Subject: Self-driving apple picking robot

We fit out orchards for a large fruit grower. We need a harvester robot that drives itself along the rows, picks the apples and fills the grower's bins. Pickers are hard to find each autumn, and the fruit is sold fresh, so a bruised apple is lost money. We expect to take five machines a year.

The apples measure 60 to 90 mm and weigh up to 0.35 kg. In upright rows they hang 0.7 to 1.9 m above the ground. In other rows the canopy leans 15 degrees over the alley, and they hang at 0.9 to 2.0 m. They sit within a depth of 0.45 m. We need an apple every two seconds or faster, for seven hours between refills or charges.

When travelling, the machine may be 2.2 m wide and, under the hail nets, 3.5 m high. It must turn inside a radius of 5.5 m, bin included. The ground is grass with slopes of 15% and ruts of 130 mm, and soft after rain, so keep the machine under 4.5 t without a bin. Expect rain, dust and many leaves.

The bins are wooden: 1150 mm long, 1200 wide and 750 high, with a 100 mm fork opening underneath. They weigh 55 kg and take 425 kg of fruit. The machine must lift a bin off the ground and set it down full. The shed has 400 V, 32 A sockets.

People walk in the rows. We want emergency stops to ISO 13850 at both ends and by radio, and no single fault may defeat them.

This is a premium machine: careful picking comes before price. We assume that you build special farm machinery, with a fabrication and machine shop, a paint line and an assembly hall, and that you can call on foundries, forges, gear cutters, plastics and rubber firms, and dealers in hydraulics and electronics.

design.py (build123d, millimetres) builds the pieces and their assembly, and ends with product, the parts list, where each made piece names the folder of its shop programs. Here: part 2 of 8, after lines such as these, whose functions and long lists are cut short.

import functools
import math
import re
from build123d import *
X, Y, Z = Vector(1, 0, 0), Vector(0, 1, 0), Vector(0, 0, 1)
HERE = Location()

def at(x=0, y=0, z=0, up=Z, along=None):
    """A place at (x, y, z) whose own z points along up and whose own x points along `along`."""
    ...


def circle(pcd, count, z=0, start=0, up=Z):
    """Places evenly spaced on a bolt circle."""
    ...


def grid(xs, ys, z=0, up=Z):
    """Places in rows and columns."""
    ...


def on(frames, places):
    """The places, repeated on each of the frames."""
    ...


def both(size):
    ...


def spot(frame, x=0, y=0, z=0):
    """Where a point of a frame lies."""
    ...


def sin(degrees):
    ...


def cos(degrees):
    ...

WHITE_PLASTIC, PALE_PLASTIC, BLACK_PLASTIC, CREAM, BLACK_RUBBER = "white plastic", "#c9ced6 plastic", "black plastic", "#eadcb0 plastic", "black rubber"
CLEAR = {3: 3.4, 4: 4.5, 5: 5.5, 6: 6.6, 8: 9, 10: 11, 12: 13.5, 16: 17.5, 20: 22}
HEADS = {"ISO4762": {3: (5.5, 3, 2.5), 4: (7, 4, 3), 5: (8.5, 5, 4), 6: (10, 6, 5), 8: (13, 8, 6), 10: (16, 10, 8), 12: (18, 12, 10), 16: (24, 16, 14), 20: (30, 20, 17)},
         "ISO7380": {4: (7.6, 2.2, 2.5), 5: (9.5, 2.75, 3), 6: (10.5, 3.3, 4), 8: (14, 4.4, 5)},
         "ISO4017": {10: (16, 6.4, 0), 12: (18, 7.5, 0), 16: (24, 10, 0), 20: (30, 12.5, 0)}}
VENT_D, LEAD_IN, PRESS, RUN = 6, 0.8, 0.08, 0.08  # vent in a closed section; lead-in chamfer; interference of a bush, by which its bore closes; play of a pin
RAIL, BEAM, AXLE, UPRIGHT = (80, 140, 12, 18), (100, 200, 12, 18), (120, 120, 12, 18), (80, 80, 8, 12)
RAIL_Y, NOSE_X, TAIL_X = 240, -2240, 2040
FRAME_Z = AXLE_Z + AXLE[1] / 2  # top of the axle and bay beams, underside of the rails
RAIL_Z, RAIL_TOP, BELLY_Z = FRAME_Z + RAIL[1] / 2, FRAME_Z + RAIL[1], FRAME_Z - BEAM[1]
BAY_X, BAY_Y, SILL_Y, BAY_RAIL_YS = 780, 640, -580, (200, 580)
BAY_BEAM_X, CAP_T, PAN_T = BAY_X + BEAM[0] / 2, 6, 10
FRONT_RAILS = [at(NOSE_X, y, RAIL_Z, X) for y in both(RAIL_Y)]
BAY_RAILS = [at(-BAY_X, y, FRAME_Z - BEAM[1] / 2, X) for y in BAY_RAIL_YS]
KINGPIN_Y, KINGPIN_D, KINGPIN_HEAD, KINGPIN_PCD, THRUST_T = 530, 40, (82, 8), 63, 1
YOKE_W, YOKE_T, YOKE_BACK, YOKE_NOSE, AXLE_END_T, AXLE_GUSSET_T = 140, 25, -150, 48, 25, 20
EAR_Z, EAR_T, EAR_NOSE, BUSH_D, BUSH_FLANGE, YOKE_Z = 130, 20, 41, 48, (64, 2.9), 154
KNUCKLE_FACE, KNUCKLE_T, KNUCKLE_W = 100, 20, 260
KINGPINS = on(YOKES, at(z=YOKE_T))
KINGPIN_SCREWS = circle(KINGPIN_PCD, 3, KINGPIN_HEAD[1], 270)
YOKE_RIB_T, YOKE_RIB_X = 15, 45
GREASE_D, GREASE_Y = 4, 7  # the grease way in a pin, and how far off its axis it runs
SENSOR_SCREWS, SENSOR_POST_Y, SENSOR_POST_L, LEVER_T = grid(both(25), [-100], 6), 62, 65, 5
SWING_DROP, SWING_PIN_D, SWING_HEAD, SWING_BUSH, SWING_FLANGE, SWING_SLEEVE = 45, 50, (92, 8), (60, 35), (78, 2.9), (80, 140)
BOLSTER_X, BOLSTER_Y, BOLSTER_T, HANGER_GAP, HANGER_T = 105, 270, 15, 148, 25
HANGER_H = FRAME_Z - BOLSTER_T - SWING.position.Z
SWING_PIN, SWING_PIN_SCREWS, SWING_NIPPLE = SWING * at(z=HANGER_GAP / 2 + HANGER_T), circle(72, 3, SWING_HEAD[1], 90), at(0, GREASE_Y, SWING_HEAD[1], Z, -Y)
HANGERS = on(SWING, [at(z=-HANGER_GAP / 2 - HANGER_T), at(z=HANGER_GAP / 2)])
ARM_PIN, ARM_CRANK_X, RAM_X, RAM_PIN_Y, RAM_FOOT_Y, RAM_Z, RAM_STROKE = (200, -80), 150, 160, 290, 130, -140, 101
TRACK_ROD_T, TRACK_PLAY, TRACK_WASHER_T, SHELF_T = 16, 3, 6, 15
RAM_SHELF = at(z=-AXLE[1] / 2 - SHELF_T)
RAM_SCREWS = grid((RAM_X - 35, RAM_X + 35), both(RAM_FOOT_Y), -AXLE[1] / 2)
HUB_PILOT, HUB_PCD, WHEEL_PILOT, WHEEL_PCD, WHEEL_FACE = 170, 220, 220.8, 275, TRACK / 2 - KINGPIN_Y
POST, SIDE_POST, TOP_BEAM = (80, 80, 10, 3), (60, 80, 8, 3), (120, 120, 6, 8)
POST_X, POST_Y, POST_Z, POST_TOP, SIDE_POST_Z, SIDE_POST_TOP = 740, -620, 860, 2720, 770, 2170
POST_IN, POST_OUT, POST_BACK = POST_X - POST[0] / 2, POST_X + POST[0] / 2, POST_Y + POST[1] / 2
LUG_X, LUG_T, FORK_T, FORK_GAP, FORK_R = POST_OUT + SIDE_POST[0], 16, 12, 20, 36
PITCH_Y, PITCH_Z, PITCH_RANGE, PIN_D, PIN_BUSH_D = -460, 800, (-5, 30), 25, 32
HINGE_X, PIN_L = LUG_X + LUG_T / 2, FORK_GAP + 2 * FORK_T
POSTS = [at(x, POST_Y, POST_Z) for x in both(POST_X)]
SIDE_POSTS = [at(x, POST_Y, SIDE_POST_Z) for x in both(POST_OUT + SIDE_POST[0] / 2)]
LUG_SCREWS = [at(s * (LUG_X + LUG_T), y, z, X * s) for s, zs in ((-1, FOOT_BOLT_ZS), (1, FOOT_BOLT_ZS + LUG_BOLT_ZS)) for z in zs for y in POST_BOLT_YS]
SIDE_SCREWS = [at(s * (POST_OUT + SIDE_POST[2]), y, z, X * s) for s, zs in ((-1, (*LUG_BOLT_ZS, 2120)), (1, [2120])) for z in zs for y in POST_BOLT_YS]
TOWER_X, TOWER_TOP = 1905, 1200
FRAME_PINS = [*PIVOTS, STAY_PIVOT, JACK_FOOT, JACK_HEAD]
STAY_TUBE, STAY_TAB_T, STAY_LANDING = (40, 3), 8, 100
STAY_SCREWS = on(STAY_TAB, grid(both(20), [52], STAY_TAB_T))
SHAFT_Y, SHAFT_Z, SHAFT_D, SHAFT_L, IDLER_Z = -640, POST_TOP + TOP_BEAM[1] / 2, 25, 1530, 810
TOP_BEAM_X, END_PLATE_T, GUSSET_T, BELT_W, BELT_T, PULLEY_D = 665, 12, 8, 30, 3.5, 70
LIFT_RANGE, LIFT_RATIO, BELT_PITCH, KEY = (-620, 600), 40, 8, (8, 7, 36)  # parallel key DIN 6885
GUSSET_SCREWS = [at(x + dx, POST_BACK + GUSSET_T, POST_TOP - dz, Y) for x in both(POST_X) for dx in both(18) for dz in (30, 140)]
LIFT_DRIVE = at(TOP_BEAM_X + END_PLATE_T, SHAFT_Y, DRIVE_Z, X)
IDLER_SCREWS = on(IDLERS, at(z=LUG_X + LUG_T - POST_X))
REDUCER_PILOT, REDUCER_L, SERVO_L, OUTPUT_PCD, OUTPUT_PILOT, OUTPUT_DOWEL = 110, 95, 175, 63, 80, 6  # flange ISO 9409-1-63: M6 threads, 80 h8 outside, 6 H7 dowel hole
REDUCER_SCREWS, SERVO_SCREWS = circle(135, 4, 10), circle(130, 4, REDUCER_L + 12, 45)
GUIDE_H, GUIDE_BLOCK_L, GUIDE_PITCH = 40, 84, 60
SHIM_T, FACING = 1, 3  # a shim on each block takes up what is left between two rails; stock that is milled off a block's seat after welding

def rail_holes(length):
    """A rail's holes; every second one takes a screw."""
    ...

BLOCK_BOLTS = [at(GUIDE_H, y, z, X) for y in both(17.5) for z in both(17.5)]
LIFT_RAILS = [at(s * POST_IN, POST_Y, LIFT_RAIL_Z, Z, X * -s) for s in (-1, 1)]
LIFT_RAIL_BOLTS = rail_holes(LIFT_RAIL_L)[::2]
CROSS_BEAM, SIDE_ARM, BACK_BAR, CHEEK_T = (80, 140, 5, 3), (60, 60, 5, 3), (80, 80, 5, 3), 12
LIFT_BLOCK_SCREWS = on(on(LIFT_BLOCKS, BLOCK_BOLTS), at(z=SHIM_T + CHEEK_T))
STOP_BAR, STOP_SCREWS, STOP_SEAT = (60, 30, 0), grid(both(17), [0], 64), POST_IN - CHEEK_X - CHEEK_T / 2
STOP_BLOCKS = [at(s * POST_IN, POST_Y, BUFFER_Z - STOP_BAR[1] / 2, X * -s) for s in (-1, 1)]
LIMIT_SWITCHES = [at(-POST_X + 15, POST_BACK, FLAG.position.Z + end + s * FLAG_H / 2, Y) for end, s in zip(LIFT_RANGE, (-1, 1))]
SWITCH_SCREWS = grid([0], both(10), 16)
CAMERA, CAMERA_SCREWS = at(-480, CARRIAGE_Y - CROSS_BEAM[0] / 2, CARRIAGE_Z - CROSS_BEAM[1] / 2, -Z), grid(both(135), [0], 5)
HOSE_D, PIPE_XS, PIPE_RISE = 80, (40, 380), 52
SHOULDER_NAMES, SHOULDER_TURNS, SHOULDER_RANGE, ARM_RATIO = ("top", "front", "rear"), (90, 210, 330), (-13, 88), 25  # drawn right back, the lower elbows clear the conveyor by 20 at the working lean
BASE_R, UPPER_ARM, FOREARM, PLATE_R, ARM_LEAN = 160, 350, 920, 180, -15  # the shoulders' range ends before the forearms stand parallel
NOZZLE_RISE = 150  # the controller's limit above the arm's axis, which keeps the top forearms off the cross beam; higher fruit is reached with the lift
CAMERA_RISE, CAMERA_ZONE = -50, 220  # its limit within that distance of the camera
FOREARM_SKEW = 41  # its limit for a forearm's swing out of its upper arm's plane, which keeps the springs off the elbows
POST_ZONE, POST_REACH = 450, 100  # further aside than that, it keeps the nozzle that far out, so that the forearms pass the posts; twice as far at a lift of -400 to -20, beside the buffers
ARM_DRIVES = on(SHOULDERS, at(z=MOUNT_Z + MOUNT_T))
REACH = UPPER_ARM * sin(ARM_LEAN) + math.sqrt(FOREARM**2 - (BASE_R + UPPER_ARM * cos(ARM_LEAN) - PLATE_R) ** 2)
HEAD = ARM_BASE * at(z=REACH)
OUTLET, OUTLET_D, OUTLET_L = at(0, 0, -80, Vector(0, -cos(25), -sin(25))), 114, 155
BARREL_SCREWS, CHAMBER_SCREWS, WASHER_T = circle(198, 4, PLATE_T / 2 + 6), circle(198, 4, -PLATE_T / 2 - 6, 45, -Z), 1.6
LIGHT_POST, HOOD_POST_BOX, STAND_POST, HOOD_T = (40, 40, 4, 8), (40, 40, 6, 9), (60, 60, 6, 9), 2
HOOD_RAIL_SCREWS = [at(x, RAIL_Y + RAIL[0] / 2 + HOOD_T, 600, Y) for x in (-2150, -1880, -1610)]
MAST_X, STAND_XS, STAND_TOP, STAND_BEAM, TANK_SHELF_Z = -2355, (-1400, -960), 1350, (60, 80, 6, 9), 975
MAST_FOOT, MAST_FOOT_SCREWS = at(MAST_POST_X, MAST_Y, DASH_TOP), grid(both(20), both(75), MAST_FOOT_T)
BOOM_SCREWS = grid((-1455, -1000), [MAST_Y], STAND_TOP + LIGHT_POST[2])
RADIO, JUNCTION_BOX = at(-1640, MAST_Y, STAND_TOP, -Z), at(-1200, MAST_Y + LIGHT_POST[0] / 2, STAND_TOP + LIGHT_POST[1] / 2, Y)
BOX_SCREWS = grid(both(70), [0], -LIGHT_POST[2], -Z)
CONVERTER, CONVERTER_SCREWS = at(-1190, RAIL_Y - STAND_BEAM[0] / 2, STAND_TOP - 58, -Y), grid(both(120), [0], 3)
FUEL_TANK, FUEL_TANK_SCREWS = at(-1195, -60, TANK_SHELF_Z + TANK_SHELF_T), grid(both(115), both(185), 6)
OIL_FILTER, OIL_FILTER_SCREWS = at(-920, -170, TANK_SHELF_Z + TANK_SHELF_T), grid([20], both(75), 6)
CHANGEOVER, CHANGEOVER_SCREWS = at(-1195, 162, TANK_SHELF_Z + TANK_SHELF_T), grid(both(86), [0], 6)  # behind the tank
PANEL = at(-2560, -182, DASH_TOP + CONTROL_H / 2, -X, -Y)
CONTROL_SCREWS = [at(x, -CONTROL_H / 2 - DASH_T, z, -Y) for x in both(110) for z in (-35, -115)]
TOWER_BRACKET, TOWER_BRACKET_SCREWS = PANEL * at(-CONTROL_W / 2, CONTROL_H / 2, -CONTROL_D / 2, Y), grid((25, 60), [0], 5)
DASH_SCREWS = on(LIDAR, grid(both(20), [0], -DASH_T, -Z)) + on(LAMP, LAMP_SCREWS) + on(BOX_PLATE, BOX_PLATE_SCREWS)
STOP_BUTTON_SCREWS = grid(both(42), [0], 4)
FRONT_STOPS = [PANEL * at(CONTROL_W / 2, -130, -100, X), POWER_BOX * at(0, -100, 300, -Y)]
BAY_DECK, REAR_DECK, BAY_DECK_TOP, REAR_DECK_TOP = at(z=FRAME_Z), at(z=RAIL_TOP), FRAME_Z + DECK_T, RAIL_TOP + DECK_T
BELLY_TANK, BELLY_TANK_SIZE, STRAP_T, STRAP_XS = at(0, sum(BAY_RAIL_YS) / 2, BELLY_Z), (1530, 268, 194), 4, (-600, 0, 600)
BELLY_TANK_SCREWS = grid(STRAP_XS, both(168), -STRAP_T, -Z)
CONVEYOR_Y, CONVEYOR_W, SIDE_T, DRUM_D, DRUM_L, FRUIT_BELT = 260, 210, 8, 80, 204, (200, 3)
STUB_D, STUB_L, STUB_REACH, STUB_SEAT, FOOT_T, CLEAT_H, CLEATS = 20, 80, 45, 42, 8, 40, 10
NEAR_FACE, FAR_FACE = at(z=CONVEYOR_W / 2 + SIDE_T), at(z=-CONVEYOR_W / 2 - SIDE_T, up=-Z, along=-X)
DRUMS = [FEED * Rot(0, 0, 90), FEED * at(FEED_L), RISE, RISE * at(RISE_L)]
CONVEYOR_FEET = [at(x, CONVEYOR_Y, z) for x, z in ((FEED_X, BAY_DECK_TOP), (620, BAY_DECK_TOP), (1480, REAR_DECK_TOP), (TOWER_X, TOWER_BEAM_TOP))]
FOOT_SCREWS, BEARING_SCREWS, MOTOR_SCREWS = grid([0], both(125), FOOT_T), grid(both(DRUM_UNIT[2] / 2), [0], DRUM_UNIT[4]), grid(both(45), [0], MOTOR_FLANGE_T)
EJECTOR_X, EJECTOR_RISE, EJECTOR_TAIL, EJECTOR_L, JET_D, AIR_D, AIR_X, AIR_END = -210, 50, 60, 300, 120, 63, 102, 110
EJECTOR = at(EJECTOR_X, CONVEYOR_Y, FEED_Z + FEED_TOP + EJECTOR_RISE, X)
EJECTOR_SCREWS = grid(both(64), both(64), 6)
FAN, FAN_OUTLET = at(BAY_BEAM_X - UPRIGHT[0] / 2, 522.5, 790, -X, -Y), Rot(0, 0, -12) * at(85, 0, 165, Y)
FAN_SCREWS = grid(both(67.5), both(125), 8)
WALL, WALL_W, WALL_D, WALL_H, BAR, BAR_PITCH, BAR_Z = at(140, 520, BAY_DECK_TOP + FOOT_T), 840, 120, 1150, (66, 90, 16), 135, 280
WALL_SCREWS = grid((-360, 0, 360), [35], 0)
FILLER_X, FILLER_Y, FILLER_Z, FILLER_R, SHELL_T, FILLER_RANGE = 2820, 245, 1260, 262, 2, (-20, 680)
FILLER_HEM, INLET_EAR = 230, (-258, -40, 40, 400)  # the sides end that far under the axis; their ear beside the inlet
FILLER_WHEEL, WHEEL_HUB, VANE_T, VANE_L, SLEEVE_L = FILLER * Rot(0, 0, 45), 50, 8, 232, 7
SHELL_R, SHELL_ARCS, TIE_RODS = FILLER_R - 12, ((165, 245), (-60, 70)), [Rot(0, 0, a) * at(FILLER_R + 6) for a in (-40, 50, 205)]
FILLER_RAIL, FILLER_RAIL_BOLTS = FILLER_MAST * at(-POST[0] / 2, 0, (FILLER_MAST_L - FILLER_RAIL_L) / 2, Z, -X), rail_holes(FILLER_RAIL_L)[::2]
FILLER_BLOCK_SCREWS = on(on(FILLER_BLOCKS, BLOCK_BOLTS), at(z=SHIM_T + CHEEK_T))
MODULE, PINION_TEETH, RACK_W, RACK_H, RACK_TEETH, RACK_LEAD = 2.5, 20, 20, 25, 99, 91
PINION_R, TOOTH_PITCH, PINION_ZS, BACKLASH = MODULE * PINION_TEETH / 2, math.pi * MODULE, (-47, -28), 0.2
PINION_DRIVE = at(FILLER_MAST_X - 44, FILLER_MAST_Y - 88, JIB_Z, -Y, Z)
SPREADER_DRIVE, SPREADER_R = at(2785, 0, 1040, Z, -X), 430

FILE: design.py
SPREADER_HUB_L = 125  # the padded tops run 110 under the vanes, shells and sides, so the largest apple rides out
SPREADER_HUB = SPREADER_DRIVE * at(z=-10 - SPREADER_HUB_L)
PADS, PAD_SCREWS = circle(0, 4, -VANE_T), grid([62], both(20), VANE_T - SLEEVE_L - 4, -Z)
CURTAIN = at(FILLER_X + 80, FILLER_Y, FILLER_Z + 262, Vector(-sin(26), 0, cos(26)), Y)
CURTAIN_SCREWS = [at(s * (CONVEYOR_W / 2 + SIDE_T + 2), y, 22, X * s) for s in (-1, 1) for y in (110, 155)]
FILLER_GUIDE = "profile rail guide size 25 x 960 with two sealed blocks"
MOTOR_FACES = [DRUMS[0] * FAR_FACE, DRUMS[3] * FAR_FACE, FILLER_WHEEL * FAR_FACE, PINION_DRIVE, SPREADER_DRIVE]
BEARING_FACES = on([*on(DRUMS, NEAR_FACE), DRUMS[1] * FAR_FACE, DRUMS[2] * FAR_FACE, FILLER_WHEEL * NEAR_FACE], Rot(0, 0, 90))
FLANGE_SCREWS = on(BEARING_FACES, BEARING_SCREWS) + on(MOTOR_FACES, MOTOR_SCREWS)
SET_SCREW_ZS = both(DRUM_L / 2 - 16)

# Bin carrier: a braced fork on two posts behind the rear axle. The bin is 1150 x 1200 x 750 with a 100 fork opening
BIN_X, BIN_L, BIN_W, BIN_Z, BIN_H, BIN_RANGE = 2210, 1150, 1200, 700, 750, (-720, 100)  # the bin stands on the ground at -700; the last 20 free the forks
BIN_POST, BIN_POST_Y, BIN_POST_Z, BIN_POST_TOP, POST_PLATE_T = (*POST[:3], 15), 450, 260, 1670, 10
BIN_POST_X, POST_PLATE_Y = TAIL_X + POST[0] / 2, BIN_POST_Y - POST[1] / 2 - POST_PLATE_T
BIN_POSTS = grid([BIN_POST_X], both(BIN_POST_Y), BIN_POST_Z)
POST_PLATES = [at(BIN_POST_X, y, 0, -Y) for y in (-POST_PLATE_Y, POST_PLATE_Y + POST_PLATE_T)]
BIN_POST_SCREWS = [at(BIN_POST_X, s * POST_PLATE_Y, z, Y * -s) for s in (-1, 1) for z in (470, 700, 1130, 1560)]
BIN_RAIL_L, MAT_T, RAIL_SEAT = 1360, 3, 1  # the post's face is milled that deep for the rail
BIN_RAILS, BIN_RAIL_BOLTS = on(BIN_POSTS, at(POST[0] / 2 - RAIL_SEAT, 0, BIN_POST_TOP - BIN_POST_Z - BIN_RAIL_L)), rail_holes(BIN_RAIL_L)[::2]
BIN_BLOCKS = on(BIN_RAILS, [at(z=790), at(z=1200)])
BIN_BLOCK_SCREWS = on(on(BIN_BLOCKS, BLOCK_BOLTS), at(z=SHIM_T + CHEEK_T))
FORK, FORK_UPRIGHT, FORK_TIE, FORK_L, FORK_TOP = (140, 60, 6, 9), (100, 50, 6, 9), (40, 120, 6, 9), 1050, 1750
FORK_TAPER, FORK_IN = 30, 545  # the tips lead a bin in from 140 aside; the forks' inner faces hold it within 20, before it comes to the braces
TAPER_L = FORK[0] * cos(FORK_TAPER) / sin(FORK_TAPER)
FORK_X, FORK_Y, FORK_Z, TIE_ZS = 2130, BIN_W / 2 + 50, BIN_Z + 100 - MAT_T, (990, 1420)
SLIDE_PLATE_X = BIN_POST_X + POST[0] / 2 - RAIL_SEAT + GUIDE_H + SHIM_T
SLIDE_PLATES = [at(SLIDE_PLATE_X, y, 0, X) for y in both(BIN_POST_Y)]
TIE_X = SLIDE_PLATE_X + CHEEK_T + FORK_TIE[0] / 2
BRACE_ANGLE, BRACE_RISE, STRUT_AT = 37, 470, 380
BRACE_WAY = Vector(cos(BRACE_ANGLE), 0, -sin(BRACE_ANGLE))
BRACES = [at(FORK_X + FORK_UPRIGHT[0], y, FORK_Z + BRACE_RISE, BRACE_WAY, Y.cross(BRACE_WAY)) for y in both(FORK_Y)]
BIN_RAM_TOP, RAM_PAD_T, COUPLER_L = 2010, 25, 60  # the rod pushes through a coupler that floats 3 sideways and tilts 5 degrees, so that it takes no moment or side load
HORN_X, HORN_Z = TIE_X - FORK_TIE[0] / 2 - UPRIGHT[0] / 2, TIE_ZS[1] - 40
BIN_RAM = at(1993, -100, RAIL_TOP + RAM_PAD_T)
BIN_RAM_SCREWS = grid(both(28), both(52), 15)
BIN_GUIDE, BIN_CYLINDER = "profile rail guide size 25 x 1360 with two sealed blocks", "flanged hydraulic cylinder 50/36, stroke 820 mm, with load-holding valve, position sensor and self-aligning rod coupler"
REAR_STOPS = [at(TOWER_X + 20, s * (POST_PLATE_Y + POST_PLATE_T), 1230, Y * s) for s in (-1, 1)]
REAR_CAMERA = at(BIN_POST_X - 10, 0, FRAME_Z, -Z, Y)  # hangs from the tail beam: it looks between the forks for the bin, and under it for people
# The bin hides that camera once it is 340 down. One on each post looks over the bin and along its flank, and stops the lift for people
BIN_CAMERAS, BIN_CAMERA_TILT = on(BIN_POSTS, at(-POST[0] / 2, 0, BIN_POST_TOP - BIN_POST_Z)), 30
BIN_CAMERA_SCREWS, BIN_CAMERA_EYE = [at(-4, 0, z, -X) for z in (-15, -40)], at(45, 0, 60) * Rot(0, BIN_CAMERA_TILT, 0)

# Air plant: filter drum, ducts, blower and silencer
FILTER, FILTER_D, FILTER_H, FILTER_T, FILTER_PCD = at(1290, -100, REAR_DECK_TOP), 340, 380, 6, 368
RING_T, RING_BORE, GASKET_T = 16, 288, 2
CARTRIDGE, CARTRIDGE_CAP, BRIDGE_W = (160, 260), 6, 16  # a rod under a bridge in the lid draws its gasket up against the lid
# Leaves fall off the cartridge and down a hopper onto a steel flap. The vacuum holds that on its seat, and its actuator opens it while the drum is vented
DUMP_D, DUMP_FLANGE, DUMP_L, DUMP_OPEN, HOPPER_T, HOPPER_BEND, HOPPER_SLOPE = 150, 192, 50, 85, 1.5, 4, 55
HOPPER_RS = (DUMP_D / 2 + 6, FILTER_D / 2 - SHELL_T - HOPPER_T - 1)
HOPPER_H = (HOPPER_RS[1] - HOPPER_RS[0]) * sin(HOPPER_SLOPE) / cos(HOPPER_SLOPE)
DUMP_HINGE, DUMP_SCREWS, DUMP_LEAD = at(-92, 0, 2 - DUMP_L, Y), circle(178, 3, -6, 0, -Z), at(1535, 175, REAR_DECK_TOP)
DUMP_VALVE = "steel flap dump valve 150 with EPDM seat, for full vacuum, with self-locking quarter-turn actuator 24 V 10 W, 5 N m, IP67"
FILTER_SEAL = FILTER * at(z=FOOT_T + FILTER_H + RING_T)
FILTER_LID = FILTER_SEAL * at(z=WASHER_T)
FILTER_SCREWS, LID_SCREWS = circle(FILTER_PCD, 4, FOOT_T, 45), circle(FILTER_D - 24, 6, FILTER_T)
DUCT, DUCT_R, DUCT_SOCKET, SPIGOT_L, HOSE_TAIL = (110, 3), 66, 30, 40, 50
SPIGOTS = [at(54, -68, FILTER_T, Z, Vector(-cos(25), -sin(25))), at(-36, 48, FILTER_T, Z, Y)]
CARTRIDGE_AT = FILTER_LID * SPIGOTS[1] * at(z=-FILTER_T)
FILTER_ROD_SCREWS = on(CARTRIDGE_AT, [at(z=FILTER_T), at(z=-CARTRIDGE[1], up=-Z)])
SUCTION_RUNS, SUCTION_BENDS, OUTLET_RUNS = (230, 260, 70, 190, 70), (45, 90, 45, -45), (85, 400)
BLOWER_LEG_YS, BLOWER_Z, BLOWER_PLATE_T = (455, 590), 1010, 10
BLOWER = at(1240, 570, BLOWER_Z + BLOWER_PLATE_T)
BLOWER_SCREWS, SILENCER_SCREWS = grid(both(150), (-55, 100), 12), grid(both(50), both(108), 8)
SILENCER = BLOWER * at(z=315)
REAR_MODULE, REAR_MODULE_SCREWS = at(1700, 190, REAR_DECK_TOP), grid(both(125), [0], 8)
OIL_TANK, OIL_TANK_SCREWS = at(1690, -85, REAR_DECK_TOP), grid(both(145), (-80, 140), 6)


def duct_line(start, runs, bends):
    """Places of the pipes and elbows of a duct that bends toward its own x."""
    pipes, elbows = [start], []
    for run, bend in zip(runs, bends):
        elbows.append(pipes[-1] * at(z=run) * Rot(0, 0, 180 * (bend < 0)))
        pipes.append(pipes[-1] * at(z=run) * at(DUCT_R * (1 - cos(bend)) * (1 if bend > 0 else -1), 0, DUCT_R * sin(abs(bend))) * Rot(0, bend, 0))
    return pipes, elbows


SUCTION_PIPES, SUCTION_ELBOWS = duct_line(FILTER_LID * SPIGOTS[0] * at(z=SPIGOT_L), SUCTION_RUNS, SUCTION_BENDS)
SUCTION_END = SUCTION_PIPES[-1] * at(z=SUCTION_RUNS[-1])
# A post and two clips carry the suction duct at its drop pipe, beside the hose's pull
DUCT_CLIP_RISE = 67
DUCT_CLIPS = [at(*(spot(SUCTION_PIPES[3], z=z) + Y * DUCT_CLIP_RISE), -Y) for z in (55, 135)]
DUCT_POST = at(DUCT_CLIPS[0].position.X, DUCT_CLIPS[0].position.Y + HOOD_POST_BOX[1] / 2, REAR_DECK_TOP)
OUTLET_PIPES, OUTLET_ELBOWS = duct_line(FILTER_LID * SPIGOTS[1] * at(z=SPIGOT_L), OUTLET_RUNS, [90])
BLOWER_INLET = OUTLET_PIPES[1] * at(z=OUTLET_RUNS[1])
COUPLERS = [*on(on(FILTER_LID, SPIGOTS), at(z=SPIGOT_L)), BLOWER_INLET]  # the last slides back along its pipe, and the lid then lifts off

# Cabinet at the front of the bay, on a plinth. Its door faces away from the picker
CABINET_W, CABINET_D, CABINET_H, CABINET_T, CABINET_LIP, PLINTH_H, PLINTH_W, PLINTH_T = 410, 290, 700, 2, 34, 238, 350, 6
PLINTH = at(-535, 635, BAY_DECK_TOP)
FLOOR_T, GEAR_PLATE_T, SEAL_T, SEAL_GAP, SEAL_W = 6, 4, 3, 2, 12
CABINET = PLINTH * at(z=PLINTH_H + FLOOR_T)
CABINET_SCREWS = grid(both(140), (-40, 100), 0)
DOOR_SCREWS = [at(x, CABINET_D / 2 + SEAL_GAP + CABINET_T, z, Y) for x in both(CABINET_W / 2 - 13) for z in (50, CABINET_H / 2, CABINET_H - 50)]
CABINET_DOOR = at(0, CABINET_D / 2 + SEAL_GAP, CABINET_H / 2, Y, -X)
DOOR_SEAT, OPENING = CABINET * CABINET_DOOR * at(z=-SEAL_GAP), (CABINET_W / 2 - CABINET_LIP, CABINET_H / 2 - CABINET_LIP)
COOLER, COOLER_SIZE = CABINET * CABINET_DOOR * at(z=CABINET_T + SEAL_GAP), (135, 230)
COOLER_SCREWS = grid(both(115), (-205, 0, 205), -CABINET_T - SEAL_GAP, -Z)
GEAR_PLATE = at(0, 22 - CABINET_D / 2, CABINET_H / 2, Y, -X)  # the mounting plate's face; x to the right and y up, seen from the door
SERVO_DRIVES = grid([86 * (k - 1.5) for k in range(4)], [195])
COMPUTER, MOTION_CONTROLLER, SAFETY_CONTROLLER, CONTACTOR = at(-62, -20), at(117, -20), at(-130, -210), at(122, -210)
GEAR_HEIGHTS = ((SERVO_DRIVES, 200), ([COMPUTER, MOTION_CONTROLLER], 140), ([SAFETY_CONTROLLER, CONTACTOR], 110))
GEAR_SCREWS = [screw for places, high in GEAR_HEIGHTS for screw in on(places, grid([0], both(high / 2 + 8), 3))]
BOARD, BOARD_SIZE, BOARD_T, BOARD_POST_H = at(-5, -210), (110, 90), 1.6, 10
BOARD_HOLES = grid(both(BOARD_SIZE[0] / 2 - 5), both(BOARD_SIZE[1] / 2 - 5))
CABLE_SLOT = (-146, 146, -5, 65)  # in the cabinet's floor and the plinth
CABLE_ENTRY_SCREWS = grid(both(156), [30], 5)
EARTH_STUDS = [at(STAND_XS[0] + STAND_POST[0] / 2, RAIL_Y, 720, X), at(-450, 420, BAY_DECK_TOP), CABINET * GEAR_PLATE * at(60, -290), CABINET * CABINET_DOOR * at(140, -280, 0, -Z)]
BATTERY, VALVE_BLOCK = at(-20, 705, BAY_DECK_TOP), at(500, 705, BAY_DECK_TOP)
ENABLE_VALVE, ENABLE_SCREWS = VALVE_BLOCK * at(0, 60, 58, Y), grid(both(55), both(30), 55)  # flanged to the block's inlet gallery, ahead of every section
CONTACTOR_BOX = CABINET * at(CABINET_W / 2, 0, 380, X)  # on the cabinet's rear wall, over the battery
FUSE_BOX, MOTOR_CONTACTOR = on(CONTACTOR_BOX, grid([0], both(120)))
SIDE_BOX, SIDE_BOX_SCREWS = (100, 200, 90), grid(both(80), both(180), -CABINET_T, -Z)  # half width, half height, depth
HOSE_SLOT_XS = (275, 725)  # in the deck, at both ends of the valve block
DECK_SCREWS = on(PLINTH, grid(both(PLINTH_W / 2 + 25), both(120), PLINTH_T)) + on(BATTERY, grid(both(245), [0], 4)) + on(VALVE_BLOCK, grid(both(175), [0], 4))

MAINS, SERVO_LEAD, LEAD, BUS, DATA, SIGNAL = (16, "orange rubber"), (11, BLACK_RUBBER), (10, BLACK_RUBBER), (12, BLACK_RUBBER), (7, BLACK_RUBBER), (5, "yellow plastic")
EARTH, CONDUIT, STARTER_D = (6, "#9ac23c plastic"), (34, BLACK_PLASTIC), 16
OIL_HOSE, PUMP_HOSE, WATER_HOSE = (16, BLACK_RUBBER), (20, BLACK_RUBBER), (32, BLACK_RUBBER)
RIBBED_WALL = 5  # a ribbed hose's bore is its spigot's size; it is drawn at its outside
SUCTION_HOSE, FRUIT_HOSE, AIR_HOSE = ((d + 2 * RIBBED_WALL, "#2a2b2d rubber") for d in (HOSE_D, OUTLET_D, AIR_D))
SLOT_Y, BACK_SLOT_Y, LANE_Y, BAND_STEP = 684, 650, 385, 9  # two rows through the cabinet's floor; behind the receiving belt; from cable to cable in the lift's band
CABLE_CHAIN_D, CHAIN_CLAMP_RISE, CHAIN_CLAMP_Z, CHAIN_BRACKET = 44, 40, 1860, (30, 30, 0)  # the round cable chain that stands in an arch beside the front post
LOOP_XS, LOOP_Y, LOOP_TOP, LOOP_R = (-722, -472), POST_BACK + CHAIN_CLAMP_RISE, 2310, 125
CHAIN_CLAMPS = [at(x, POST_BACK, CHAIN_CLAMP_Z, Y) for x in LOOP_XS]

# Cap screws of one size that do several jobs are one piece: the places of each job
SCREW_JOBS = {
    "Screw M5x12": {
        "Camera screw": on([CAMERA, REAR_CAMERA], CAMERA_SCREWS),
        "Bin camera screw": on(BIN_CAMERAS, BIN_CAMERA_SCREWS),
        "Stop button screw": on(FRONT_STOPS + REAR_STOPS, STOP_BUTTON_SCREWS),
        "Dump screw": on(FILTER, DUMP_SCREWS),
    },
    "Screw M6x12": {
        "Mast foot screw": on(MAST_FOOT, MAST_FOOT_SCREWS),
        "Boom screw": BOOM_SCREWS,
        "Box screw": on([RADIO, JUNCTION_BOX], BOX_SCREWS),
        "Converter screw": on(CONVERTER, CONVERTER_SCREWS),
        "Dash screw": on(PANEL, CONTROL_SCREWS) + DASH_SCREWS + on(TOWER_BRACKET, TOWER_BRACKET_SCREWS),
        "Cabinet screw": on(CABINET, CABINET_SCREWS),
    },
    "Screw M6x16": {
        "Ejector screw": on(on(EJECTOR, EJECTOR_SCREWS), at(z=WASHER_T)),
        "Filter rod screw": FILTER_ROD_SCREWS,
        "Lid screw": on(FILTER_LID, LID_SCREWS),
    },
    "Screw M6x20": {
        "Sensor screw": on(KINGPINS[::2], SENSOR_SCREWS),
        "Reducer screw": on([*ARM_DRIVES, LIFT_DRIVE], REDUCER_SCREWS),
        "Lift block screw": LIFT_BLOCK_SCREWS,
        "Head screw": on(on(HEAD, BARREL_SCREWS + CHAMBER_SCREWS), at(z=WASHER_T)),
        "Filler block screw": FILLER_BLOCK_SCREWS,
        "Bin block screw": BIN_BLOCK_SCREWS,
    },
    "Screw M6x25": {
        "Lift rail screw": on(LIFT_RAILS, LIFT_RAIL_BOLTS),
        "Filler rail screw": on(FILLER_RAIL, FILLER_RAIL_BOLTS),
        "Bin rail screw": on(BIN_RAILS, BIN_RAIL_BOLTS),
    },
    "Screw M8x16": {
        "Tank screw": on(FUEL_TANK, FUEL_TANK_SCREWS) + on(OIL_FILTER, OIL_FILTER_SCREWS) + on(CHANGEOVER, CHANGEOVER_SCREWS),
        "Foot screw": on(CONVEYOR_FEET, FOOT_SCREWS) + on(WALL, WALL_SCREWS),
        "Plant screw": on(FILTER, FILTER_SCREWS) + on(OIL_TANK, OIL_TANK_SCREWS) + on(REAR_MODULE, REAR_MODULE_SCREWS) + on(FAN, FAN_SCREWS),
        "Deck screw": DECK_SCREWS,
    },
    "Screw M10x20": {
        "Side screw": SIDE_SCREWS,
        "Pin screw": on(FRAME_PINS, at(z=-PIN_L / 2 - 4, up=-Z)),
        "Gusset screw": GUSSET_SCREWS,
        "Bin post screw": BIN_POST_SCREWS,
    },
}

# Standard fasteners, by the job that they do. All are set with medium thread locker
FASTENERS = {
    "Kingpin screw": "ISO4762 M8x25",
    "Hub screw": "ISO4762 M12x40",
    "Disc screw": "ISO7380 M8x16",
    "Ram screw": "ISO4762 M12x35",
    "Track screw": "ISO4762 M16x45",
    "Lever screw": "ISO4762 M6x80",
    "Lug screw": "ISO4762 M10x90",
    "Stay screw": "ISO4762 M8x20",
    "Tension screw": "ISO4762 M8x30",
    "Shaft bearing screw": "ISO4762 M10x25",
    "Pulley screw": "ISO4026 M8x20",
    "Idler screw": "ISO4762 M12x100",
    "Cap screw": "ISO7380 M6x10",
    "Servo screw": "ISO4762 M8x25",
    "Drive cover screw": "ISO7380 M5x12",
    "Stop screw": "ISO4762 M6x75",
    "Switch screw": "ISO4762 M4x25",
    "Flag screw": "ISO4762 M5x20",
    "Clamp screw": "ISO4762 M6x20",
    "Base screw": "ISO4762 M10x25",
    "Mount screw": "ISO4762 M8x20",
    "Arm screw": "ISO4762 M6x40",
    "Head camera screw": "ISO4762 M4x35",
    "Engine screw": "ISO4762 M12x30",
    "Generator screw": "ISO4762 M10x30",
    "Pump screw": "ISO4762 M12x35",
    "Radiator screw": "ISO4762 M6x10",
    "Belly tank screw": "ISO7380 M8x16",
    "Hood screw": "ISO7380 M6x10",
    "Guard screw": "ISO4762 M8x20",
    "Mast clamp screw": "ISO4762 M5x10",
    "Panel screw": "ISO7380 M5x12",
    "Device screw": "ISO4762 M4x8",
    "Drum screw": "ISO4026 M8x25",
    "Flange screw": "ISO4762 M8x20",
    "Canopy screw": "ISO7380 M6x12",
    "Level sensor screw": "ISO4762 M4x25",
    "Rack screw": "ISO4762 M6x30",
    "Hub set screw": "ISO4026 M8x10",
    "Tie screw": "ISO7380 M8x20",
    "Wheel set screw": "ISO4026 M8x12",
    "Vane screw": "ISO7380 M6x20",
    "Pad screw": "ISO7380 M6x20",
    "Curtain screw": "ISO7380 M6x10",
    "Horn screw": "ISO4017 M20x50",
    "Bin cylinder screw": "ISO4762 M10x30",
    "Enable valve screw": "ISO4762 M8x70",
    "Blower screw": "ISO4762 M10x25",
    "Silencer screw": "ISO4762 M8x20",
    "Cable entry screw": "ISO4762 M5x10",
    "Door screw": "ISO7380 M5x12",
    "Gear screw": "ISO4762 M4x8",
    "Board screw": "ISO4762 M3x6",
    **{name: name.replace("Screw", "ISO4762") for name in SCREW_JOBS},
}


def piece(name):
    """Builds a piece once and gives it its name."""
    def wrap(make):
        @functools.cache
        @functools.wraps(make)
        def named():
            part = make()
            part.label = name
            return part
        return named
    return wrap


def outline(*corners):
    """A sketch through corners (x, y), or (x, y, radius) where the corner is rounded."""
    points, ends = [Vector(*c[:2]) for c in corners], []
    for k, c in enumerate(corners):
        p, back, ahead = points[k], (points[k - 1] - points[k]).normalized(), (points[(k + 1) % len(points)] - points[k]).normalized()
        half, r = back.get_angle(ahead) / 2, c[2] if len(c) > 2 else 0
        leg = r * cos(half) / sin(half)
        ends.append((p + back * leg, p + (back + ahead).normalized() * (r / sin(half) - r) if r else None, p + ahead * leg))
    edges = []
    for (a, middle, b), following in zip(ends, ends[1:] + ends[:1]):
        if middle is not None:
            edges.append(Edge.make_three_point_arc(a, middle, b))
        if (following[0] - b).length > 1e-6:
            edges.append(Edge.make_line(b, following[0]))
    face = Face(Wire(edges))
    return face if face.normal_at().Z > 0 else -face


def rectangle(x0, x1, y0, y1, r=0):
    return outline((x0, y0, r), (x1, y0, r), (x1, y1, r), (x0, y1, r))


def box_section(w, h, wall, r):
    """The sketch of a hollow section with outer corner radius r."""
    inner = rectangle(*both(w / 2 - wall), *both(h / 2 - wall), max(r - wall, 0))
    return Face(rectangle(*both(w / 2), *both(h / 2), r).outer_wire(), [inner.outer_wire()])


def folded(t, r, *points):
    """The sketch of a folded sheet's section: thickness t lies to the left of the points, and r is the inside radius of each bend."""
    runs = [(Vector(*b) - Vector(*a)).normalized() for a, b in zip(points, points[1:])]
    right, left = [], []
    for p, a, b in zip(points, runs[:1] + runs, runs + runs[-1:]):
        turn, q = a.cross(b).Z, Vector(*p) + Z.cross(a + b) * (t / (1 + a.dot(b)))
        radii = (r + t, r) if turn > 1e-9 else (r, r + t) if turn < -1e-9 else (0, 0)
        right.append((*p, radii[0]))
        left.append((q.X, q.Y, radii[1]))
    return outline(*right, *left[::-1])


def lathe(*points):
    """The sketch, for a revolve about z, through points (diameter, z)."""
    return Plane.XZ * outline(*[(p[0] / 2, *p[1:]) for p in points])


def block(x0, x1, y0, y1, z0, z1, r=0, place=HERE, mode=Mode.ADD):
    """Feature: a block whose upright edges have radius r."""
    extrude(place * Pos(0, 0, z0) * rectangle(x0, x1, y0, y1, r), z1 - z0, mode=mode)


def boss(d, z0, z1, places=HERE, mode=Mode.ADD):
    """Feature: a round boss from z0 to z1 at each place."""
    with Locations(*on(places, Pos(0, 0, (z0 + z1) / 2))):
        Cylinder(d / 2, abs(z1 - z0), mode=mode)


def bore(d, z0, z1, places=HERE):
    """Feature: a round hole from z0 to z1 at each place."""
    boss(d, z0, z1, places, Mode.SUBTRACT)


def seat(d, z0, z1, places=HERE):
    """Feature: a bored seat with a lead-in at z1."""
    bore(d, z0, z1, places)
    with Locations(*on(places, Pos(0, 0, z1 - LEAD_IN / 2))):
        Cone(d / 2, d / 2 + LEAD_IN, LEAD_IN, mode=Mode.SUBTRACT)


def holes(d, depth, screws, frame=HERE, start=0):
    """Feature: a hole under each screw, from start to depth below its head, in a piece that stands at frame."""
    bore(d, -depth, -start, on(frame.inverse(), screws))


def hexagon(across, z0, z1, places=HERE, mode=Mode.ADD):
    """Feature: a hexagon of that width across flats at each place."""
    corners = [(across / 2 / cos(30) * cos(60 * k), across / 2 / cos(30) * sin(60 * k)) for k in range(6)]
    extrude([p * outline(*corners) for p in on(places, Pos(0, 0, z0))], z1 - z0, mode=mode)


def mitre(z, angle, keep):
    """Feature: a saw cut through the axis at z, leaning by angle toward x."""
    split(bisect_by=Plane((0, 0, z), z_dir=(-sin(angle), 0, cos(angle))), keep=keep)


def vent(section, z):
    """Feature: the vent hole of a closed section, in its -y wall."""
    bore(VENT_D, -section[2] - 1, 1, at(0, -section[1] / 2, z, -Y))

@functools.cache
def fastener(name):
    """A standard screw: its origin is under the head, and the shank points to -z."""
    standard, d, length = re.fullmatch(r"(\w+) M(\d+)x(\d+)", FASTENERS[name]).groups()
    d, length = int(d), int(length)
    across, high, key = HEADS[standard][d] if standard in HEADS else (0, 0, d / 2)
    head = {"ISO4762": [(across, 0), (across, 0.9 * high), (across - 0.2 * high, high), (0, high)],
            "ISO7380": [(across, 0), (across, 0.2 * high), (0.8 * across, 0.7 * high), (0.5 * across, high), (0, high)]}.get(standard, [(0, 0)])
    with BuildPart() as part:
        revolve(lathe((0, -length), (d - 1, -length), (d, 0.5 - length), (d, 0), *head), Axis.Z)
        if key:
            hexagon(key, high - 0.45 * d, high, mode=Mode.SUBTRACT)
        else:
            hexagon(across, 0, high)
    part.part.label = name
    return part.part


def flanged_bush(inner, outer, length, flange, flange_t):
    """The sketch of a bush whose flange lies on z = 0."""
    return lathe((inner, -length), (outer - LEAD_IN, -length), (outer, LEAD_IN - length), (outer, 0), (flange, 0), (flange, flange_t),
                 (inner + LEAD_IN, flange_t), (inner, flange_t - LEAD_IN / 2))


def sleeve(inner, outer, length):
    """The sketch of a plain bush with a lead-in at each end."""
    c = LEAD_IN / 2
    return lathe((inner, 0), (outer - 2 * c, 0), (outer, c), (outer, length - c), (outer - 2 * c, length), (inner + 2 * c, length), (inner, length - c))


def grease_way(nipple, z, d, drill=GREASE_D):
    """Feature: a pin's tapped hole for the nipple, and the drillings that come out of its diameter d at z."""
    holes(6, 9, [nipple])
    holes(drill, nipple.position.Z - z + 3, [nipple])
    bore(GREASE_D - 1, GREASE_Y, d / 2, at(0, 0, z, Y))


def post(side):
    """Features of the front (0) or rear (1) post."""
    extrude(box_section(*POST), POST_TOP - POST_Z)
    wall, frame = POST[2] + 1, POSTS[side]
    holes(10, LUG_T + SIDE_POST[0] + wall, LUG_SCREWS, frame)
    holes(10, SIDE_POST[2] + wall, SIDE_SCREWS, frame)
    holes(10, GUSSET_T + wall, GUSSET_SCREWS, frame)
    holes(6, 13 + wall, on(LIFT_RAILS[side], LIFT_RAIL_BOLTS), frame)
    holes(6, 64 + wall, on(STOP_BLOCKS[side], STOP_SCREWS), frame)
    if side:
        holes(8, STAY_TAB_T + wall, STAY_SCREWS, frame)
    else:
        holes(4, 16 + wall, on(LIMIT_SWITCHES, SWITCH_SCREWS), frame)
        holes(8, wall, CHAIN_CLAMPS[:1], frame)


def side_post(side):
    """Features of the front (0) or rear (1) side post."""
    extrude(box_section(*SIDE_POST), SIDE_POST_TOP - SIDE_POST_Z)
    frame = SIDE_POSTS[side]
    holes(CLEAR[10], LUG_T + SIDE_POST[0], LUG_SCREWS, frame)
    holes(CLEAR[10], SIDE_POST[2], SIDE_SCREWS, frame)
    holes(20, 0, SIDE_SCREWS, frame, -SIDE_POST[0])  # for the screws and their driver
    holes(CLEAR[12], LUG_T + SIDE_POST[0], IDLER_SCREWS, frame)


def fork_plate(drop, half_width):
    """Features of a plate that stands drop below a frame pin."""
    extrude(outline((-half_width, -drop), (half_width, -drop), (FORK_R, FORK_R, FORK_R - 4), (-FORK_R, FORK_R, FORK_R - 4)), FORK_T)
    seat(PIN_D, 0, FORK_T)


def flange_bearing(shaft, length, width, span, hole, flange, high):
    """Features of an oval two-bolt bearing housing."""
    ear = (length - span) / 2
    extrude(outline((-span / 2, 1 - ear), (0, 1 - width / 2), (span / 2, 1 - ear), (span / 2, ear - 1), (0, width / 2 - 1), (-span / 2, ear - 1)), flange)
    boss(2 * ear, 0, flange, grid(both(span / 2), [0]))
    boss(width, 0, high)
    bore(shaft + 12.1, 0, high)
    bore(shaft + 20.1, 6, high - 3)
    bore(hole, 0, flange, grid(both(span / 2), [0]))


def bearing_insert(shaft, high):
    """Features of its inner ring with the locking collar."""
    boss(shaft + 12, 2, high + 9)
    boss(shaft + 20, 6.05, high - 3.05)
    bore(shaft, 2, high + 9)


def keyed_wheel(d, width, flange):
    """Features of a pulley or sprocket with its keyway and the hole for its set screw."""
    w = width / 2 + 1
    revolve(lathe((SHAFT_D, -w - 3), (d + flange, -w - 3), (d + flange, -w), (d, -w), (d, w), (d + flange, w), (d + flange, w + 3), (SHAFT_D, w + 3)), Axis.Z)
    block(0, SHAFT_D / 2 + 3.3, *both(KEY[0] / 2), *both(w + 3), mode=Mode.SUBTRACT)
    bore(8, 0, d / 2, at(up=Y))


def belt_loop(d, span, t, w):
    """Features of a belt round two wheels of diameter d, at the origin and span along y."""
    block(*both(d / 2 + t), -d / 2 - t, span + d / 2 + t, *both(w / 2), d / 2 + t)
    block(*both(d / 2), -d / 2, span + d / 2, *both(w / 2), d / 2, mode=Mode.SUBTRACT)


def reducer_case():
    revolve(lathe((80.1, -12), (REDUCER_PILOT - 1.6, -12), (REDUCER_PILOT - 0.04, -11), (REDUCER_PILOT - 0.04, 0), (150, 0), (150, 10), (106, 10), (106, REDUCER_L), (40.1, REDUCER_L),
                  (40.1, 50), (50.1, 50), (50.1, 30), (90.1, 30), (90.1, 10), (80.1, 10)), Axis.Z)
    block(*both(57.5), *both(57.5), REDUCER_L - 22, REDUCER_L, 10)
    bore(40.1, 50, REDUCER_L)
    bore(REDUCER_PILOT, REDUCER_L - 4, REDUCER_L)
    holes(CLEAR[6], 10, REDUCER_SCREWS)
    holes(8, 12 + 18, SERVO_SCREWS)


def reducer_input():
    """The sun shaft with its keyed hub."""
    revolve(lathe((0, 30.05), (50, 30.05), (50, 49.95), (40, 49.95), (40, REDUCER_L - 6), (19, REDUCER_L - 6), (19, 52), (0, 52)), Axis.Z)
    block(*both(3), 0, 12.3, 52, REDUCER_L, mode=Mode.SUBTRACT)


def reducer_output(nose):
    """The planet carrier, down to z = nose."""
    revolve(lathe((0, nose), (OUTPUT_PILOT - 0.03, nose), (OUTPUT_PILOT - 0.03, 10.05), (90, 10.05), (90, 29.95), (0, 29.95)), Axis.Z)


def rail_section(play=0):
    half = [(0, 11.5), (7, 11.5), (10, 8), (14, 8), (17, 11.5), (22, 11.5)]
    half = [(x + play * (x > 20), y + play) for x, y in half]
    return outline(*half, *[(x, -y) for x, y in half[::-1]])


def guide_rail(length):
    extrude(rail_section(), length)
    holes(7, 13, rail_holes(length))
    bore(11, 0, 9, rail_holes(length))


def guide_block():
    block(5.5, GUIDE_H, *both(24), *both(GUIDE_BLOCK_L / 2 - 10), 1.5)
    block(6, GUIDE_H - 1, *both(23), *both(GUIDE_BLOCK_L / 2), 1.5)  # end caps with wipers
    extrude(rail_section(0.03), GUIDE_BLOCK_L, both=True, mode=Mode.SUBTRACT)
    holes(6, 11, BLOCK_BOLTS)


def shoulder_angles(x, up, out):
    """The shoulder joints' values that move the nozzle by x, up and out toward the row."""
    assert up <= (CAMERA_RISE if abs(x - CAMERA.position.X) < CAMERA_ZONE else NOZZLE_RISE)
    assert abs(x) <= POST_ZONE or out >= POST_REACH
    angles = {}
    for name, turn in zip(SHOULDER_NAMES, SHOULDER_TURNS):
        radial, across, ahead = x * cos(turn) + up * sin(turn) + PLATE_R - BASE_R, up * cos(turn) - x * sin(turn), REACH + out
        assert abs(across) <= FOREARM * sin(FOREARM_SKEW)
        span = math.hypot(radial, ahead)
        fold = math.acos((UPPER_ARM**2 + span**2 + across**2 - FOREARM**2) / (2 * UPPER_ARM * span))
        angles[f"{name} shoulder"] = round(math.degrees(math.atan2(ahead, radial) - fold) - ARM_LEAN, 1)
    return angles


def wall_holes(d, depth, screws, frame):
    """Feature: tapped holes in the near wall of a hollow section, depth from the screws' heads."""
    holes(d, depth + 1, screws, frame)


def flange_holes(faces, screws, frame):
    """Feature: the shaft's hole and the two tapped holes for each flange that bears on a plate."""
    holes(STUB_D + 8, 10, faces, frame)
    holes(8, 24, on(faces, screws), frame)


def set_screw_holes(reach):
    """Feature: the stub axles' seats and their set screws' holes."""
    for s in (-1, 1):
        bore(STUB_D, s * (DRUM_L / 2 - STUB_SEAT), s * DRUM_L / 2)
    bore(8, 0, reach, [at(0, 0, z, Y) for z in SET_SCREW_ZS])


def filler_disc():
    """The sketch of a filler side, with an ear for each tie rod and one beside the inlet."""
    with BuildSketch() as sketch:
        Circle(FILLER_R)
        with Locations(*TIE_RODS):
            Circle(16)
        fillet(vertices().filter_by(lambda v: abs(math.hypot(v.X, v.Y) - FILLER_R) < 0.01 and abs(v.Y) > 1), 10)
        add(rectangle(*INLET_EAR, 20))
        split(bisect_by=Plane.XZ.offset(FILLER_HEM), keep=Keep.BOTTOM)
    return sketch.sketch


def shell(start, end, r=SHELL_R, t=SHELL_T, wide=CONVEYOR_W):
    """Features of a rolled filler shell between two angles."""
    revolve(Rot(0, 0, start) * lathe((2 * (r - t), 0), (2 * r, 0), (2 * r, wide), (2 * (r - t), wide)), Axis.Z, end - start)


def clamp_cross(margin):
    """The sketch of the pad clamp's four arms, grown by a margin."""
    arm = [(32 + margin, -32 - margin, 15), (SPREADER_R - 100 + margin, -22 - margin, 20), (SPREADER_R - 100 + margin, 22 + margin, 20)]
    return outline(*[(x * cos(a) - y * sin(a), x * sin(a) + y * cos(a), r) for a in range(0, 360, 90) for x, y, r in arm])


def pipe(length):
    boss(DUCT[0], 0, length)
    bore(DUCT[0] - 2 * DUCT[1], 0, length)


def elbow(angle):
    """Features of a socketed elbow that starts along z and bends toward x."""
    ring = Face(Wire.make_circle(DUCT[0] / 2 + 4), [Wire.make_circle(DUCT[0] / 2 - DUCT[1])])
    revolve(ring, Axis((DUCT_R, 0, 0), Y), angle)
    ends = [at(up=-Z), at(DUCT_R * (1 - cos(angle)), 0, DUCT_R * sin(angle)) * Rot(0, angle, 0)]
    boss(DUCT[0] + 12, 0, DUCT_SOCKET, ends)
    bore(DUCT[0] + 0.1, 0, DUCT_SOCKET, ends)


def gear_teeth(teeth):
    """The sketch of an involute spur gear with a tooth on x."""
    pitch = MODULE * teeth / 2
    base, root, tip = pitch * cos(20), pitch - 1.25 * MODULE, pitch + MODULE
    involute = lambda r: math.tan(math.acos(base / r)) - math.acos(base / r)
    half = lambda r: math.degrees((TOOTH_PITCH - BACKLASH) / 4 / pitch + involute(pitch) - involute(max(r, base)))
    polar = lambda r, a: Vector(r * cos(a), r * sin(a))
    edges, step = [], 360 / teeth
    for a in (step * k for k in range(teeth)):
        for s in (-1, 1):
            edges.append(Edge.make_line(polar(root, a + s * half(base)), polar(base, a + s * half(base))))
            edges.append(Edge.make_three_point_arc(*(polar(r, a + s * half(r)) for r in (base, pitch, tip))))
        edges.append(Edge.make_three_point_arc(*(polar(tip, a + s * half(tip)) for s in (-1, 0, 1))))
        edges.append(Edge.make_three_point_arc(polar(root, a + half(base)), polar(root, a + step / 2), polar(root, a + step - half(base))))
    return Face(Wire(edges))


def plate_device(w, h, d):
    """Features of a case with a fixing tab above and below."""
    block(*both(w / 2), *both(h / 2), 0, d, 4)
    block(*both(12), *both(h / 2 + 16), 0, 3, 4)
    bore(CLEAR[4], 0, 3, grid([0], both(h / 2 + 8)))
    block(*both(w / 2 - 8), -h / 2 + 6, -h / 2 + 22, d - 8, d, mode=Mode.SUBTRACT)  # keyed sockets


@piece("Front rail")
def make_front_rail():
    with BuildPart() as part:
        extrude(box_section(*RAIL), -BAY_X - NOSE_X)
        wall_holes(6, HOOD_T + RAIL[2], HOOD_RAIL_SCREWS, FRONT_RAILS[1])
    return part.part


@piece("Rear rail")
def make_rear_rail():
    with BuildPart() as part:
        extrude(box_section(*RAIL), TAIL_X - BAY_X)
    return part.part


@piece("Bay beam")
def make_bay_beam():
    with BuildPart() as part:
        extrude(box_section(*BEAM), 2 * BAY_Y)
        vent(BEAM, BAY_Y)
    return part.part


@piece("Beam cap")
def make_beam_cap():
    with BuildPart() as part:
        block(*both(BEAM[0] / 2 - 2), *both(BEAM[1] / 2 - 2), 0, CAP_T, BEAM[3] - 2)
    return part.part


@piece("Sill")
def make_sill():
    with BuildPart() as part:
        extrude(box_section(*RAIL), 2 * BAY_X)
        bore(VENT_D, -RAIL[2] - 1, 1, at(RAIL[0] / 2, 0, BAY_X, X))
    return part.part


@piece("Bay rail")
def make_bay_rail():
    with BuildPart() as part:
        extrude(box_section(*BEAM), 2 * BAY_X)
        bore(VENT_D, -BEAM[2] - 1, 1, at(BEAM[0] / 2, 0, BAY_X, X))
        for place in BAY_RAILS:
            wall_holes(8, STRAP_T + BEAM[2], on(BELLY_TANK, BELLY_TANK_SCREWS), place)
    return part.part


@piece("Belly pan")
def make_belly_pan():
    with BuildPart() as part:
        block(*both(BAY_BEAM_X), SILL_Y, BAY_RAIL_YS[0], 0, PAN_T, 10)
        bore(20, 0, PAN_T, grid((-600, 0, 600), (-450, 80)))  # drains
    return part.part


@piece("Axle beam")
def make_axle_beam():
    with BuildPart() as part:
        extrude(box_section(*AXLE), 2 * (KINGPIN_Y + YOKE_BACK))
        bore(VENT_D, -AXLE[2] - 1, 1, at(-AXLE[0] / 2, 0, KINGPIN_Y + YOKE_BACK, -X))
    return part.part


@piece("Axle end")
def make_axle_end():
    with BuildPart() as part:
        block(*both(YOKE_W / 2), *both(YOKE_Z), 0, AXLE_END_T)
    return part.part


@piece("Axle gusset")
def make_axle_gusset():
    """Props the top of the yoke against the rail."""
    with BuildPart() as part:
        rail, high = RAIL_Y + RAIL[0] / 2 - KINGPIN_Y - YOKE_BACK, YOKE_Z - AXLE[1] / 2
        extrude(outline((rail, 0), (0, 0), (0, high), (rail, high)), AXLE_GUSSET_T)
    return part.part


@piece("Yoke plate")
def make_yoke_plate():
    with BuildPart() as part:
        extrude(outline((-YOKE_W / 2, YOKE_BACK), (YOKE_W / 2, YOKE_BACK), (YOKE_W / 2, -60, 40), (YOKE_NOSE - 8, YOKE_NOSE, 36), (8 - YOKE_NOSE, YOKE_NOSE, 36), (-YOKE_W / 2, -60, 40)), YOKE_T)
        seat(KINGPIN_D, 0, YOKE_T)
        bore(8, -YOKE_T - KINGPIN_HEAD[1], YOKE_T, KINGPIN_SCREWS)
        bore(6, -YOKE_T, YOKE_T, SENSOR_SCREWS)
    return part.part


@piece("Yoke rib")
def make_yoke_rib():
    """Two tie the upper yoke plate, which bears the wheel's load, to the axle end; two more prop that against the front axle's dropped beam."""
    with BuildPart() as part:
        extrude(outline((0, 0), (0, -85), (10, -85), (70, -10), (70, 0)), YOKE_RIB_T)
    return part.part


@piece("Ram shelf")
def make_ram_shelf():
    with BuildPart() as part:
        block(-40, RAM_X + 60, *both(160), 0, SHELF_T, 15)
        holes(CLEAR[12], SHELF_T, RAM_SCREWS, RAM_SHELF)
    return part.part


@piece("Bolster")
def make_bolster():
    with BuildPart() as part:
        block(*both(BOLSTER_X), *both(BOLSTER_Y), 0, BOLSTER_T, 10)
    return part.part


@piece("Axle hanger")
def make_axle_hanger():
    with BuildPart() as part:
        half = [(52, -52, 45), (58, 10, 30), (BOLSTER_Y - 25, HANGER_H - 18, 5), (BOLSTER_Y - 25, HANGER_H)]
        extrude(outline(*half, *[(-p[0], *p[1:]) for p in half[::-1]]), HANGER_T)
        seat(SWING_PIN_D, 0, HANGER_T)
        holes(8, SWING_HEAD[1] + HANGER_T, on(SWING_PIN, SWING_PIN_SCREWS), HANGERS[1])
    return part.part


@piece("Swing beam")
def make_swing_beam():
    with BuildPart() as part:
        extrude(box_section(*AXLE), 2 * (KINGPIN_Y + YOKE_BACK))
        bore(SWING_SLEEVE[0] + 0.2, *both(AXLE[0]), at(0, 0, KINGPIN_Y + YOKE_BACK, X))
        bore(VENT_D, -AXLE[2] - 1, 1, at(0, AXLE[1] / 2, 100, Y))
    return part.part


@piece("Swing sleeve")
def make_swing_sleeve():
    with BuildPart() as part:
        revolve(sleeve(SWING_BUSH[0], *SWING_SLEEVE), Axis.Z)
    return part.part


@piece("Ram lug")
def make_ram_lug():
    with BuildPart() as part:
        extrude(outline((AXLE[0] / 2, -60), (RAM_X + 55, -35, 15), (RAM_X + 55, 35, 15), (AXLE[0] / 2, 110)), SHELF_T)
        holes(CLEAR[12], SHELF_T, RAM_SCREWS, RAM_SHELF * at(0, RAM_FOOT_Y))
    return part.part


@piece("Swing bush")
def make_swing_bush():
    with BuildPart() as part:
        revolve(flanged_bush(SWING_PIN_D + PRESS, SWING_BUSH[0] + PRESS, SWING_BUSH[1], *SWING_FLANGE), Axis.Z)
    return part.part


@piece("Swing washer")
def make_swing_washer():
    """Takes up what welding leaves between the hangers"""
    with BuildPart() as part:
        boss(SWING_FLANGE[0], 0, THRUST_T)
        bore(SWING_PIN_D + 0.1, 0, THRUST_T)
    return part.part


@piece("Swing pin")
def make_swing_pin():
    with BuildPart() as part:
        d, tip = SWING_PIN_D - RUN, -HANGER_GAP - 2 * HANGER_T
        revolve(lathe((0, tip), (d - 3, tip), (d, tip + 1.5), (d, 0), (SWING_HEAD[0], 0), (SWING_HEAD[0], SWING_HEAD[1] - 1), (SWING_HEAD[0] - 2, SWING_HEAD[1]), (0, SWING_HEAD[1])), Axis.Z)
        holes(CLEAR[8], SWING_HEAD[1], SWING_PIN_SCREWS)
        grease_way(SWING_NIPPLE, -66, SWING_PIN_D, 5)  # into the room between the bushes
    return part.part


@piece("Knuckle plate")
def make_knuckle_plate():
    with BuildPart() as part:
        block(*both(KNUCKLE_W / 2), *both(EAR_Z), 0, KNUCKLE_T, 45)
        bore(HUB_PILOT + 0.6, 0, KNUCKLE_T)
        bore(CLEAR[12], 0, KNUCKLE_T, circle(HUB_PCD, 8, 0, 22.5))
    return part.part
